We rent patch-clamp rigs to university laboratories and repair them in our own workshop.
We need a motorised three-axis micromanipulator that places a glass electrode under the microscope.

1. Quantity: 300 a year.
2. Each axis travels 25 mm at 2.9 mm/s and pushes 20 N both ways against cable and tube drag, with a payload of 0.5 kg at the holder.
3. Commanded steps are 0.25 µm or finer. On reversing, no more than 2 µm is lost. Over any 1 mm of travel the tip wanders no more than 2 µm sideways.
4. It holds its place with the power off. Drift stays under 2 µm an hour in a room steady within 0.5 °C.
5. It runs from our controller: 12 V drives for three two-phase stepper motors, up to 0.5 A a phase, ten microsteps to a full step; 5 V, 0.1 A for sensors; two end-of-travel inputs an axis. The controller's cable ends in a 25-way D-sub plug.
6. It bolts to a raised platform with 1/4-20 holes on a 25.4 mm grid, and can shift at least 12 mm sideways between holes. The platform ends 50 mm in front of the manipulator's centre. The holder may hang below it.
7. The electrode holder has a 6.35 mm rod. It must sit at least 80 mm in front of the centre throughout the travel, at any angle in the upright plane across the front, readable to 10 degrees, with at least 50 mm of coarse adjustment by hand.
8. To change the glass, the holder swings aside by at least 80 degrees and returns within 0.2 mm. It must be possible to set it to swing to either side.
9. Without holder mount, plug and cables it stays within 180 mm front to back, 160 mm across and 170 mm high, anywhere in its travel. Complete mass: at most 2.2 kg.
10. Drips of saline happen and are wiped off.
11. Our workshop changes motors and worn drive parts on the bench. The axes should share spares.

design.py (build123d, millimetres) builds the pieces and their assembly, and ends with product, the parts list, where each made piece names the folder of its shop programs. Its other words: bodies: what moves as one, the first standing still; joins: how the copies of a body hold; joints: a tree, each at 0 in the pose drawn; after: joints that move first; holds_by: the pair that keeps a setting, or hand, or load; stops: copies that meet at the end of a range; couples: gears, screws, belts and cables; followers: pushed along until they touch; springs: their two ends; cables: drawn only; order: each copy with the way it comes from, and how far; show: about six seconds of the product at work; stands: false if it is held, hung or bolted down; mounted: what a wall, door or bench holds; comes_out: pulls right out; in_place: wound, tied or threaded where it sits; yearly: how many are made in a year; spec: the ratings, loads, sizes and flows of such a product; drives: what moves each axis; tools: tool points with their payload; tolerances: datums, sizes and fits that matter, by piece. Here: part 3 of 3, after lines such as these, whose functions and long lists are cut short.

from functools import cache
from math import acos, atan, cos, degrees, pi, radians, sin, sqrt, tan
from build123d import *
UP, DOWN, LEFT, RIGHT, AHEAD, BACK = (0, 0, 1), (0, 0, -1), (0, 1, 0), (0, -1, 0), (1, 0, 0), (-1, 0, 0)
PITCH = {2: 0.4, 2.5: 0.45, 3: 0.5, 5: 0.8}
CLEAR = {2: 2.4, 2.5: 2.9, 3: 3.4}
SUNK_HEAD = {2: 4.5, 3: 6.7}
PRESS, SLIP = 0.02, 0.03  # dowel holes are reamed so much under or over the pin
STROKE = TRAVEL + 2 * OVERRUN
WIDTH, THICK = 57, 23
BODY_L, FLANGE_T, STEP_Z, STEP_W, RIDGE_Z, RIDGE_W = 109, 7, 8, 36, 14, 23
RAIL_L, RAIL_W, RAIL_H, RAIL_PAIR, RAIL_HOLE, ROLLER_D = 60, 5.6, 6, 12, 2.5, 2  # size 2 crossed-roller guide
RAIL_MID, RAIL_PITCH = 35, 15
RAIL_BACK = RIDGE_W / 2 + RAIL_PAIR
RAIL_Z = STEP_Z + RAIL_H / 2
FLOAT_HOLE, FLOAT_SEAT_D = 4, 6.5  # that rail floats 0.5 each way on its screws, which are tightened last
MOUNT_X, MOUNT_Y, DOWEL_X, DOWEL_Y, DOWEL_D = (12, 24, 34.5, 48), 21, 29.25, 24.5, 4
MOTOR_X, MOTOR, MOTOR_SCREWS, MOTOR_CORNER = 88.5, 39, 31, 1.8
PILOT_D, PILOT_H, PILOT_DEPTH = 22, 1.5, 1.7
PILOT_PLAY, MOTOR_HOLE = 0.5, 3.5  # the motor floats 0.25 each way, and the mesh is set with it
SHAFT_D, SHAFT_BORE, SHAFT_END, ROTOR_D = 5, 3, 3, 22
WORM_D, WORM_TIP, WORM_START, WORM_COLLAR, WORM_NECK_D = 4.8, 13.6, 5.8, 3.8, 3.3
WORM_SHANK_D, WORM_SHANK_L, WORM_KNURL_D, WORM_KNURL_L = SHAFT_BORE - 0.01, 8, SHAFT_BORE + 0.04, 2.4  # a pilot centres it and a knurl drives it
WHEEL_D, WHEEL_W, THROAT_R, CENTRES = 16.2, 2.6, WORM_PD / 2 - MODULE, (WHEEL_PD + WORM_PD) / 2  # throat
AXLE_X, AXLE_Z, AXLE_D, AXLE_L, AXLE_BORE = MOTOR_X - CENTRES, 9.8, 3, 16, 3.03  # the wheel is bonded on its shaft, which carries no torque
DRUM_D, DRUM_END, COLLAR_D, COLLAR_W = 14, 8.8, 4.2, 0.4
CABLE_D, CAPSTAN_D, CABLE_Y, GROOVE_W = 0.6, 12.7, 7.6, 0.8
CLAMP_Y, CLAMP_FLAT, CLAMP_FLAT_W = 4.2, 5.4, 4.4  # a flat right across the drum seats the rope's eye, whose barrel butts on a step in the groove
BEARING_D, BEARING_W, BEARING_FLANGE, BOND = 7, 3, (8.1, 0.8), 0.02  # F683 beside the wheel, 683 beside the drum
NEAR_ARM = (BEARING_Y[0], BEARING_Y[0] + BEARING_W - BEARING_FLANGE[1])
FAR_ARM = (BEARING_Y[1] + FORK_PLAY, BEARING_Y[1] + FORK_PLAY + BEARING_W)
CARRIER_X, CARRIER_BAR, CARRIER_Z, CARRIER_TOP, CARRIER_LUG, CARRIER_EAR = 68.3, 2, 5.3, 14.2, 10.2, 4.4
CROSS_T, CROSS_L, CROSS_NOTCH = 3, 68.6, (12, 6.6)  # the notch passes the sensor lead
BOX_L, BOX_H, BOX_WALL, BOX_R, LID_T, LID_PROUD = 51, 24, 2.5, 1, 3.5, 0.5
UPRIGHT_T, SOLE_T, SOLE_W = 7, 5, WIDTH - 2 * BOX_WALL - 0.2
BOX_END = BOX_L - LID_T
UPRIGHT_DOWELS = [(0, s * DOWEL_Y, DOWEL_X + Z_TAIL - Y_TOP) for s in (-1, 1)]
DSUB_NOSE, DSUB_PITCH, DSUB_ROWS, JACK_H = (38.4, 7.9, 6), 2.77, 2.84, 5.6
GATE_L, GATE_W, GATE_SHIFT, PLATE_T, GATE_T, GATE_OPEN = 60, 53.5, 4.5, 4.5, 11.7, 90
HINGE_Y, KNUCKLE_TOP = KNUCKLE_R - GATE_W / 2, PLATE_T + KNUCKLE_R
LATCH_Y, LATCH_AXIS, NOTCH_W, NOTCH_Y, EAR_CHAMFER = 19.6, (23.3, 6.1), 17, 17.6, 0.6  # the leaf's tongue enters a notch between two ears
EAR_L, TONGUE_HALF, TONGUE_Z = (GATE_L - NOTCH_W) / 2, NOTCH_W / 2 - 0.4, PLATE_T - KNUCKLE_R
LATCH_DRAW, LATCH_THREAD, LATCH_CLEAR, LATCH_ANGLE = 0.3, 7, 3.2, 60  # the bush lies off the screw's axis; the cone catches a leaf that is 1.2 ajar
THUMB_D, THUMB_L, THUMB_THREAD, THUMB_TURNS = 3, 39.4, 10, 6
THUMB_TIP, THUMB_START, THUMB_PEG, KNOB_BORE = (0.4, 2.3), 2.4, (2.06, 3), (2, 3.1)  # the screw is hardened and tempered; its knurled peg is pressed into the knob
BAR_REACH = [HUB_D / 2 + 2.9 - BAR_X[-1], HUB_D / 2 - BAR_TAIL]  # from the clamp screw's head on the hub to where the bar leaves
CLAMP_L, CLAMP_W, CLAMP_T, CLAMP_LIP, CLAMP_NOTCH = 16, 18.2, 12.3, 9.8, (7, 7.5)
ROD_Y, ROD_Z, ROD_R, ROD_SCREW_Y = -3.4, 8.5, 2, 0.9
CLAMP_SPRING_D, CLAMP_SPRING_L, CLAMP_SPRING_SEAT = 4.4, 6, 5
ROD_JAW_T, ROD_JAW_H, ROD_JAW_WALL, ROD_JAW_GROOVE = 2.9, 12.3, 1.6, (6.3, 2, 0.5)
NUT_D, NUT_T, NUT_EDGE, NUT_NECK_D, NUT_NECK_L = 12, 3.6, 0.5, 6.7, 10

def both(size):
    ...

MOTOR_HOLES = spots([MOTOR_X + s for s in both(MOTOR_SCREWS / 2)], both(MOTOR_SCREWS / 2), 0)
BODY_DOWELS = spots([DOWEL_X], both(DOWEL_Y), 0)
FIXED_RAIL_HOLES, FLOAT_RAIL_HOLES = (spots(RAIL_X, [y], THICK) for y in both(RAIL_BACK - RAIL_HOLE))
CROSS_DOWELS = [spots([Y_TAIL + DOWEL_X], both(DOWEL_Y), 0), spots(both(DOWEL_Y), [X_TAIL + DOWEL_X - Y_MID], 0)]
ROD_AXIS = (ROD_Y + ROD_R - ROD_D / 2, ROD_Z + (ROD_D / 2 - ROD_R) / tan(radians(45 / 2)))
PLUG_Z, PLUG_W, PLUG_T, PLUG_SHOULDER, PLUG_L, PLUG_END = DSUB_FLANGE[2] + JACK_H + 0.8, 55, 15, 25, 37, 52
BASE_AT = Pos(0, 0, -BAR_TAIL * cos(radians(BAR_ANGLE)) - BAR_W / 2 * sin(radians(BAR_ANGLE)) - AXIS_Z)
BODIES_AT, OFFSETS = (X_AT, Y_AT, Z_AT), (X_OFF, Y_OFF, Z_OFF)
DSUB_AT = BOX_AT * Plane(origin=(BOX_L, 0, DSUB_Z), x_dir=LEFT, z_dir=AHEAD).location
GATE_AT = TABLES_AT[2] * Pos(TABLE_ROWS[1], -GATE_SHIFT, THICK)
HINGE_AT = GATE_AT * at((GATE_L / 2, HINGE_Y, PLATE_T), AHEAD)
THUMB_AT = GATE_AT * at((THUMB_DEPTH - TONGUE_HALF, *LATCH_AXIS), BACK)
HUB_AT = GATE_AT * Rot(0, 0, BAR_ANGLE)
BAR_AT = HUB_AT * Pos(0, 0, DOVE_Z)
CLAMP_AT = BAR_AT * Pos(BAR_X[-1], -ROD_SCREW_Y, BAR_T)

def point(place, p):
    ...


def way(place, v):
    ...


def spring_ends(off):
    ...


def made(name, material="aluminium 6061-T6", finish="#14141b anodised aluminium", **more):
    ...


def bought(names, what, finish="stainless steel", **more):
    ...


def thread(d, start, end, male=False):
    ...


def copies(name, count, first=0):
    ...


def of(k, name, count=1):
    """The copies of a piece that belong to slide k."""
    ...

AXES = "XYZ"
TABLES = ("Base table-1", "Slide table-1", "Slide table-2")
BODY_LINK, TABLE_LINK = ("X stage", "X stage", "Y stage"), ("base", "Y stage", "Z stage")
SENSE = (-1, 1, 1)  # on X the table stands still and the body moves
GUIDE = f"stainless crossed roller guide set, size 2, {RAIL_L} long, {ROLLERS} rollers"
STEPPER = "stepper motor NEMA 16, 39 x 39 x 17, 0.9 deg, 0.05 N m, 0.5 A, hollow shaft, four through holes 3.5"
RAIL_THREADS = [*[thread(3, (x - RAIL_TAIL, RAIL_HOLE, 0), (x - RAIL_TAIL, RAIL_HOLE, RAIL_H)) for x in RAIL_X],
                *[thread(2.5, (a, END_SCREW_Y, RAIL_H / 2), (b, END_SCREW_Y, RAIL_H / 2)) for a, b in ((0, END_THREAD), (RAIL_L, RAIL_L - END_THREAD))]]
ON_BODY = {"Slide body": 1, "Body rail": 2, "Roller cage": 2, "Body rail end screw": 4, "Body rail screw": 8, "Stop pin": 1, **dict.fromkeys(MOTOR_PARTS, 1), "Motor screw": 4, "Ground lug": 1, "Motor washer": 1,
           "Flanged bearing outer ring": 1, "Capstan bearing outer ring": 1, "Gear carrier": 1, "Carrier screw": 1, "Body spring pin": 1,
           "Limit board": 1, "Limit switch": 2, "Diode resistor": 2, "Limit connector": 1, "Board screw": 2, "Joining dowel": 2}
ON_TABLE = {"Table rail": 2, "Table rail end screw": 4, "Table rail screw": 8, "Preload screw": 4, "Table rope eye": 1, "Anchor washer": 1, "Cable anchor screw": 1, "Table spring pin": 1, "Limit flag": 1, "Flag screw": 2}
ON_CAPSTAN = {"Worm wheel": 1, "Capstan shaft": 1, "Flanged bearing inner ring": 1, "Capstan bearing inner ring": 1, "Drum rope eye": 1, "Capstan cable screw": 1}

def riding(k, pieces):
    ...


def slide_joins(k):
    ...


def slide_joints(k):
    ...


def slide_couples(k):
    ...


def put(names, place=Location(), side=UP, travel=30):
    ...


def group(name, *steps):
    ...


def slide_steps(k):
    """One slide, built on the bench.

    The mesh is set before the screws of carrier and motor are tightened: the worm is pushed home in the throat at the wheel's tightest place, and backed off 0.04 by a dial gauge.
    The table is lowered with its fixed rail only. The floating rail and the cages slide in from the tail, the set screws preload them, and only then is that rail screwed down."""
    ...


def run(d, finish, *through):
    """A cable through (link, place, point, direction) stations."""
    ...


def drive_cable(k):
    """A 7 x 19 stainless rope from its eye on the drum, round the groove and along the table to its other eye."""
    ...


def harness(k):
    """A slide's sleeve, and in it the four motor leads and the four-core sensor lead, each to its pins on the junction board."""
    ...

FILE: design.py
product = {
    "name": "Motorised three-axis micromanipulator",
    "yearly": 300,
    "pieces": {
        **made("Base plate"), **made("Base table"), **made("Slide table"), **made("Slide body"), **made("Gear carrier"), **made("Cross plate"),
        **made("Worm", "stainless steel 420", "stainless steel"), **made("Worm wheel", "phosphor bronze", "bronze"),
        **made("Limit board", "FR4", "green plastic"), **made("Junction board", "FR4", "green plastic"),
        **made("Limit flag", "stainless steel 304", "stainless steel"), **made("Dust cover", "aluminium 5052-H32"),
        **made("Z bracket"), **made("Connector box"), **made("Connector plate"),
        **made("Gate plate", threads=[thread(THUMB_D, (-NOTCH_W / 2 - LATCH_THREAD, *LATCH_AXIS), (-NOTCH_W / 2, *LATCH_AXIS))]), **made("Gate leaf"),
        **made("Gate screw", "stainless steel 420", "stainless steel", threads=[thread(THUMB_D, (0, 0, THUMB_START), (0, 0, THUMB_START + THUMB_THREAD), True)]),
        **made("Latch bush", "stainless steel 420", "stainless steel"),
        **made("Gate knob"), **made("Dial"), **made("Rotary hub"), **made("Dovetail jaw"), **made("Dovetail bar"),
        **made("Rod clamp"), **made("Rod jaw"), **made("Rod nut"),
        **bought("Body rail, Table rail", GUIDE, material="stainless steel 420", threads=RAIL_THREADS),
        **bought("Roller cage", GUIDE, material="stainless steel 420"),
        **bought("Motor front", STEPPER, "aluminium", grams=14), **bought("Motor stator", STEPPER, "steel", grams=42), **bought("Motor coils", STEPPER, "copper", grams=18),
        **bought("Motor cap", STEPPER, "chrome", grams=14), **bought("Motor rotor", STEPPER, "steel", grams=25),
        **bought("Capstan bearing inner ring, Capstan bearing outer ring", "BEARING 683"),
        **bought("Flanged bearing inner ring, Flanged bearing outer ring", "stainless flanged ball bearing F683ZZ, 3 x 7 x 3", material="stainless steel 420"),
        **bought("Drum rope eye", "flag eyelet M2, swaged on 0.6 rope", material="stainless steel 304"),
        **bought("Table rope eye", "slotted eyelet M2, swaged on 0.6 rope", material="stainless steel 304"),
        **bought("Anchor washer", "stainless conical spring washer DIN 6796 M2, 2.2 x 5 x 0.4, free height 0.6", material="stainless spring steel 301"),

        **bought("Base screw", "ISO4762 M3x14"), **bought("Body rail screw, Table rail screw, Z body screw", "ISO4762 M3x10"), **bought("Cross plate screw", "ISO4762 M3x8"),
        **bought("Body rail end screw, Table rail end screw", "ISO7045 M2.5x4"), **bought("Capstan cable screw, Cable anchor screw, Flag screw", "ISO7045 M2x4"),
        **bought("Board screw", "ISO7045 M2x6"), **bought("Connector plate screw", "ISO7045 M2.5x8"), **bought("Cover screw", "ISO7045 M2.5x5"), **bought("Rotary lock screw", "ISO4762 M2.5x16"),
        **bought("Carrier screw", "ISO7045 M3x8"), **bought("Motor screw", "ISO7045 M3x20"), **bought("Rod clamp screw", "ISO7380 M3x30"), **bought("Y body screw, Dovetail screw", "ISO7380 M3x8"),
        **bought("Box screw", "ISO10642 M2x6"), **bought("Bracket screw", "ISO10642 M3x12"), **bought("Gate plate screw", "ISO10642 M3x10"),
        **bought("Dial screw", "countersunk cross-recess screw M2x8, ISO 7046", material="stainless steel 304", threads=[thread(2, (0, 0, (2 - SUNK_HEAD[2]) / 2), (0, 0, -8), True)]),
        **bought("Preload screw", "ISO4026 M2.5x5"), **bought("Hinge screw", "ISO4026 M5x5"),
        **bought("Stop pin", "ISO2338 4x12"), **bought("Joining dowel", "ISO2338 4x8"), **bought("Capstan shaft", "ISO2338 3x16"),
        **bought("Body spring pin, Table spring pin", "ISO2338 1.5x12"), **bought("Hinge pin", "ISO2338 4x40"),
        **bought("Clamp key", "stainless parallel key DIN 6885 A 3 x 3 x 10", material="stainless steel 304"),
        **bought("Motor washer", "ISO7089 M3"), **bought("Hinge shim", "bronze thrust washer 4.1 x 7 x 0.3", "bronze", material="phosphor bronze"),
        **bought("Grommet", "rubber grommet 6.5 x 8.5 for a 2.5 wall", "black rubber", material="rubber NBR"),
        **bought("Cable tie", "cable tie 2.5 wide", "black plastic", material="PA6", grams=0.1),
        **bought("Ground lug", "solder lug M3, tinned", "tin", material="brass C260"),
        **bought("X return spring, Y return spring", "stainless extension spring 0.6 x 4.6, free length 48, 0.26 N/mm, initial tension 1.5 N", material="stainless spring steel 301", grams=2),
        **bought("Z return spring", "stainless extension spring 0.5 x 4.6, free length 48, 0.10 N/mm, initial tension 1.2 N", material="stainless spring steel 301", grams=1.7),
        **bought("Wave washer", "stainless wave washer 26.6 x 31.6 x 0.4, 4 waves, free height 1.6, 100 N at 1.0", material="stainless spring steel 301", flexible=True),
        **bought("Rod clamp spring", "compression spring 0.5 x 4.4, free length 11, 1.5 N/mm", material="stainless spring steel 301", flexible=True),
        **bought("Limit switch", "slotted optical limit and home switch TCPT1300X01, 5 V", "black plastic", grams=0.2),
        **bought("Diode resistor", "chip resistor 0805, 270 ohm, 0.125 W", "black plastic", grams=0.005),
        **bought("Limit connector", "JST ZH 4-way header with keyed plug, 1 A", "white plastic", grams=0.3),
        **bought("Harness connector", "JST ZH 8-way header with keyed plug, 1 A", "white plastic", grams=0.5),
        **bought("D-sub socket", "D-sub DB-25 socket, straight pins, 3 A", "zinc steel", grams=10),
        **bought("Jack screw", "D-sub jack screw M3", "zinc steel", threads=[thread(3, (0, 0, 0), (0, 0, -4.2), True), thread(3, (0, 0, JACK_H), (0, 0, JACK_H - 4.5))]),
        **bought("Cable plug", "moulded DB-25 plug of the controller cable", "#ddd5bd plastic", grams=31), **bought("Plug shell", "moulded DB-25 plug of the controller cable", "tin", grams=4),
        **bought("Plug screw", "D-sub thumbscrew M3", "#ddd5bd plastic", grams=3, threads=[thread(3, (0, 0, -PLUG_SHOULDER), (0, 0, -PLUG_SHOULDER - 4.3), True)]),
    },
    "bodies": {
        "base": ["Base plate-1", TABLES[0], *copies("Base screw", 4), *riding(0, ON_TABLE)],
        "X stage": [*riding(0, ON_BODY), *riding(1, ON_BODY), "X return spring-1", "Y return spring-1", "Cross plate-1", *copies("Cross plate screw", 4), *copies("Y body screw", 4)],
        "Y stage": [TABLES[1], *riding(1, ON_TABLE), *riding(2, ON_BODY), "Z return spring-1", "Dust cover-1", *copies("Cover screw", 2), "Z bracket-1", *copies("Bracket screw", 4), *copies("Z body screw", 4),
                    "Connector box-1", *copies("Grommet", 3), *copies("Cable tie", 3), *copies("Box screw", 4), "Connector plate-1", *copies("Connector plate screw", 2), "D-sub socket-1", *copies("Jack screw", 2),
                    "Junction board-1", *copies("Harness connector", 3), "Cable plug-1", "Plug shell-1", *copies("Plug screw", 2)],
        "Z stage": [TABLES[2], *riding(2, ON_TABLE), "Gate plate-1", *copies("Gate plate screw", 4), "Hinge pin-1", "Hinge screw-1", *copies("Hinge shim", 2)],
        "gate screw": ["Gate screw-1", "Gate knob-1"],
        "gate": ["Gate leaf-1", *copies("Latch bush", 2), "Dial-1", "Wave washer-1", *copies("Dial screw", 2), "Rotary lock screw-1"],
        "rotary mount": ["Rotary hub-1", "Dovetail jaw-1", "Dovetail screw-1"],
        "bar": ["Dovetail bar-1", "Clamp key-1", "Rod clamp-1", "Rod clamp screw-1", "Rod clamp spring-1"],
        "rod jaw": ["Rod jaw-1"],
        "rod nut": ["Rod nut-1"],
        **{f"{AXES[k]} capstan": riding(k, ON_CAPSTAN) for k in range(3)},
        **{f"{AXES[k]} rotor": of(k, "Motor rotor") + of(k, "Worm") for k in range(3)},
    },
    "joins": [
        *[join for k in range(3) for join in slide_joins(k)],
        *[[part, "Junction board-1", "solder"] for part in ["D-sub socket-1", *copies("Harness connector", 3)]],
        *[[bush, "Gate leaf-1", "glue"] for bush in copies("Latch bush", 2)], ["Gate knob-1", "Gate screw-1", "press"],
    ],
    "joints": [
        *[joint for k in range(3) for joint in slide_joints(k)],
        {"name": "gate screw", "type": "screw", "on": "Z stage", "moves": "gate screw", "at": point(THUMB_AT, (0, 0, 0)), "axis": way(THUMB_AT, UP), "pitch": PITCH[THUMB_D],
         "range": [0, 360 * round(EAR_L / PITCH[THUMB_D])], "comes_out": True},
        {"name": "gate", "type": "hinge", "on": "Z stage", "moves": "gate", "at": point(GATE_AT, (0, HINGE_Y, PLATE_T)), "axis": way(GATE_AT, AHEAD), "range": [0, GATE_OPEN],
         "after": {"gate screw": 360 * THUMB_TURNS}},
        {"name": "rotary mount", "type": "hinge", "on": "gate", "moves": "rotary mount", "at": point(GATE_AT, (0, 0, GATE_T)), "axis": way(GATE_AT, UP),
         "holds_by": ["Rotary lock screw-1", "Rotary hub-1"]},
        {"name": "bar", "type": "slide", "on": "rotary mount", "moves": "bar", "at": point(BAR_AT, (0, 0, 0)), "axis": way(BAR_AT, AHEAD), "range": BAR_REACH, "comes_out": True,
         "holds_by": ["Dovetail jaw-1", "Dovetail bar-1"]},
        {"name": "rod nut", "type": "screw", "on": "bar", "moves": "rod nut", "at": point(CLAMP_AT, (0, ROD_SCREW_Y, CLAMP_T + ROD_JAW_T)), "axis": way(CLAMP_AT, UP), "pitch": PITCH[3],
         "range": [0, 360 * NUT_NECK_L / PITCH[3]], "comes_out": True, "holds_by": ["Rod nut-1", "Rod jaw-1"]},
        {"name": "rod jaw", "type": "slide", "on": "bar", "moves": "rod jaw", "at": point(CLAMP_AT, (0, ROD_SCREW_Y, CLAMP_T)), "axis": way(CLAMP_AT, UP), "range": [0, NUT_NECK_L], "comes_out": True},
    ],
    # The spring lifts the jaw through the first 5; further on it is lifted by hand
    "followers": [{"joint": "rod jaw", "between": ["Rod jaw-1", "Rod nut-1"], "toward": 1}],
    "couples": [couple for k in range(3) for couple in slide_couples(k)],
    # The controller keeps each slide to the middle 25 of its stroke; past the limit switch, the pin meets the end of its slot.
    "stops": [
        *[{"joint": AXES[k], "at": SENSE[k] * (end - OFFSETS[k]), "between": [of(k, "Stop pin")[0], TABLES[k]]} for k in range(3) for end in both(STROKE / 2)],
        {"joint": "gate", "at": 0, "between": ["Gate leaf-1", "Gate plate-1"]}, {"joint": "gate", "at": GATE_OPEN, "between": ["Gate leaf-1", "Gate plate-1"]},
    ],
    "springs": [{"copy": f"{AXES[k]} return spring-1", "from": [BODY_LINK[k], point(BODIES_AT[k], a)], "to": [TABLE_LINK[k], point(BODIES_AT[k], b)]} for k, (a, b) in enumerate(map(spring_ends, OFFSETS))]
    + [{"copy": "Rod clamp spring-1", "from": ["bar", point(CLAMP_AT, (0, ROD_SCREW_Y, CLAMP_T - CLAMP_SPRING_L))], "to": ["rod jaw", point(CLAMP_AT, (0, ROD_SCREW_Y, CLAMP_T))]}],
    # The worm's lead of 4.1 degrees holds each slide with the power off.
    # Running, a motor gives 18 N mm, and through a worm of 40% pulls its rope with 55 N. These forces are what the spring leaves of that toward the motor, which lifts Z.
    # The way back has only the spring's force, and on Z the weight; with its payload, Z's rope carries 15 N at most.
    "drives": [{"joint": AXES[k], "by": of(k, "Motor stator") + of(k, "Motor rotor"), "rated": 20, "peak": 40, "speed": 2.9} for k in range(3)],
    "tools": [{"on": "Rod clamp-1", "at": point(CLAMP_AT, (0, *ROD_AXIS)), "payload_kg": 0.5}],
    # Supply and control come from the controller, through the 25-core cable, the D-sub socket and the junction board:
    # - motor rail 12 V, 3 A: six linear amplifiers; X on pins 17, 4, 16 and 3, Y four pins higher, Z eight; four leads in each sleeve reach a motor
    #   they are set to 0.25 A a phase, so that a stalled motor pulls its rope with 70 to 110 N at most; the rope breaks at about 310
    # - sensor rail 5 V, 0.1 A, on pins 2, 6 and 10, ground on 1, 5, 9 and 13; a four-core lead in each sleeve reaches a limit board
    # - limit inputs on pins 14 and 15 (X), 18 and 19 (Y), 22 and 23 (Z), each of which blocks further motion its way
    # There is no brake, encoder or fan; the controller's mains switch cuts the drives.
    "cables": [
        *[drive_cable(k) for k in range(3)], *[cable for k in range(3) for cable in harness(k)],
        run(7, "#ddd5bd plastic", ("Y stage", DSUB_AT, (0, 0, PLUG_Z + PLUG_END), UP), ("base", BASE_AT, (104, 42, 62), (0.3, 0.8, -0.6)),
            ("base", BASE_AT, (104, 78, 12), (-0.1, 0.6, -1)), ("base", Location(), (98, 118, 3.5), LEFT)),
    ],
    "order": [
        *[step for k in range(3) for step in slide_steps(k)],
        group("Y unit", {"put": ["@Y slide"]}, put("Cross plate-1", side=DOWN), put(copies("Y body screw", 4), side=DOWN)),
        group("Z unit", {"put": ["@Z slide"]}, put("Z bracket-1", side=AHEAD), put(copies("Z body screw", 4), side=AHEAD, travel=50)),
        group("box", {"put": ["Connector box-1"]}, *[put(grommet, side=BACK) for grommet in copies("Grommet", 3)],
              {"put": copies("Cable tie", 3), "in_place": "tied"}),
        group("junction board", {"put": ["Junction board-1"]}, put(copies("Harness connector", 3), side=BACK)),
        group("connector", {"put": ["Connector plate-1"]}, put("D-sub socket-1", side=AHEAD), put(copies("Jack screw", 2), side=AHEAD), put("@junction board", side=BACK)),
        group("leaf", {"put": ["Gate leaf-1"]}, put("Latch bush-1", GATE_AT, BACK), put("Latch bush-2", GATE_AT, AHEAD),
              put("Rotary hub-1", GATE_AT), put("Wave washer-1", GATE_AT), put("Dial-1", GATE_AT), put(copies("Dial screw", 2), GATE_AT), put("Rotary lock screw-1", GATE_AT, RIGHT)),
        group("thumbscrew", {"put": ["Gate screw-1"]}, put("Gate knob-1", THUMB_AT)),
        group("bar", {"put": ["Dovetail bar-1"]}, put("Clamp key-1", BAR_AT), put("Rod clamp-1", BAR_AT), put("Rod clamp screw-1", BAR_AT, DOWN, 40),
              put("Rod clamp spring-1", BAR_AT), put("Rod jaw-1", BAR_AT), put("Rod nut-1", BAR_AT)),
        {"put": ["Base plate-1"]}, put("@X slide"), put(copies("Base screw", 4)),
        put("@Y unit", travel=40), put(copies("Cross plate screw", 4)),
        put("@Z unit", travel=60), put(copies("Bracket screw", 4)),
        put("@box", side=AHEAD, travel=60), put(copies("Box screw", 2), side=RIGHT), put(copies("Box screw", 2, 2), side=LEFT),
        put("@connector", side=AHEAD, travel=70), put(copies("Connector plate screw", 2), side=AHEAD), put("Dust cover-1"), put(copies("Cover screw", 2)),
        put("Gate plate-1", GATE_AT), put(copies("Gate plate screw", 4), GATE_AT), put("@leaf", GATE_AT), put(copies("Hinge shim", 2), GATE_AT, RIGHT), put("Hinge pin-1", HINGE_AT, travel=80),
        put("Hinge screw-1", HINGE_AT), put("@thumbscrew", THUMB_AT), put("@bar", BAR_AT, AHEAD, 90), put("Dovetail jaw-1", HUB_AT, RIGHT), put("Dovetail screw-1", HUB_AT, RIGHT),
        put(["Cable plug-1", "Plug shell-1"], side=AHEAD), put(copies("Plug screw", 2), side=AHEAD, travel=40),
    ],
    "show": [
        {"move": {"Z": 25}, "seconds": 1.2}, {"move": {"X": 10, "Y": -18}, "seconds": 1.2}, {"move": {"X": -14, "Z": 4}, "seconds": 1.4},
        {"move": {"X": 0, "Y": 0, "Z": 20}, "seconds": 1}, {"move": {"gate screw": 360 * THUMB_TURNS}, "seconds": 0.5}, {"move": {"gate": 80}, "seconds": 1},
    ],
    "tolerances": {
        "Slide body": {"general": "ISO 2768-mK", "datums": [[RAIL_MID, 0, 0], [RAIL_MID, RIDGE_W / 2, RAIL_Z]],
                       "features": [{"at": [MOTOR_X, 0, PILOT_DEPTH / 2], "d": PILOT_D + PILOT_PLAY, "size": "H11", "position": 0.1},
                                    *[{"at": [x, y, FLANGE_T / 2], "d": 3, "position": 0.1} for x, y, _ in MOTOR_HOLES],
                                    {"at": [CARRIER_X, -1, AXLE_Z], "place": 0.03}, {"at": [RAIL_MID, -RIDGE_W / 2, RAIL_Z], "place": 0.05},
                                    *[{"at": [x, y, FLANGE_T / 2], "d": DOWEL_D - PRESS, "size": "H7", "position": 0.05} for x, y, _ in BODY_DOWELS],
                                    *[{"at": [RAIL_MID, y, STEP_Z], "place": 0.03, "ra": 0.8} for y in both(RIDGE_W / 2 + RAIL_HOLE)]]},
        **{name: {"general": "ISO 2768-mK", "datums": [[RAIL_MID, 0, THICK], [RAIL_MID, -RAIL_BACK, RAIL_Z]],
                  "features": [*[{"at": [RAIL_MID, y, RIDGE_Z], "place": 0.03, "ra": 0.8} for y in both(RAIL_BACK - RAIL_HOLE)],
                               *[{"at": [x, y, RIDGE_Z + 2], "d": d, "position": 0.2} for holes, d in ((FIXED_RAIL_HOLES, CLEAR[3]), (FLOAT_RAIL_HOLES, FLOAT_HOLE)) for x, y, _ in holes]]}
           for name in ("Base table", "Slide table")},
        "Gear carrier": {"general": "ISO 2768-mK", "datums": [[CARRIER_X + CARRIER_BAR / 2, 0, CARRIER_Z], [CARRIER_X, 0, AXLE_Z]],
                         "features": [{"at": [AXLE_X, sum(arm) / 2, AXLE_Z], "d": BEARING_D + BOND, "size": "H7", "position": 0.03} for arm in (NEAR_ARM, FAR_ARM)]},
        "Worm": {"general": "ISO 2768-fH", "datums": [[WORM_SHANK_D / 2, 0, SHAFT_END - WORM_SHANK_L / 2]],
                 "features": [{"at": [0, 0, AXLE_Z], "d": WORM_D, "position": 0.02, "ra": 0.2}]},
        "Worm wheel": {"general": "ISO 2768-fH", "datums": [[-AXLE_BORE / 2, 0, CLAMP_Y], [(AXLE_BORE + COLLAR_D) / 4, 0, -WHEEL_W / 2 - COLLAR_W]],
                       "features": [{"at": [0, 0, 0], "d": AXLE_BORE, "size": "H7"}, {"at": [(CABLE_D - CAPSTAN_D) / 2, 0, CABLE_Y], "size": "js8", "position": 0.02}]},
        "Cross plate": {"general": "ISO 2768-mK", "datums": [[0, 0, 0]],
                        "features": [{"at": [x, y, CROSS_T / 2], "d": DOWEL_D + SLIP, "size": "H8", "position": 0.05} for (x, y, _), _ in CROSS_DOWELS]},
        "Z bracket": {"general": "ISO 2768-mK", "datums": [[0, 0, BOX_H / 2], [BOX_END / 2, 0, 0]],
                      "features": [{"at": [UPRIGHT_T / 2, *UPRIGHT_DOWELS[0][1:]], "d": DOWEL_D + SLIP, "size": "H8", "position": 0.05}]},
    },
    "stands": False, "mounted": ["Base plate-1"],
    "spec": {"grams": 1900, "volts": 12, "loads": [{"on": "Rod clamp-1", "newtons": 5, "way": DOWN}]},
}
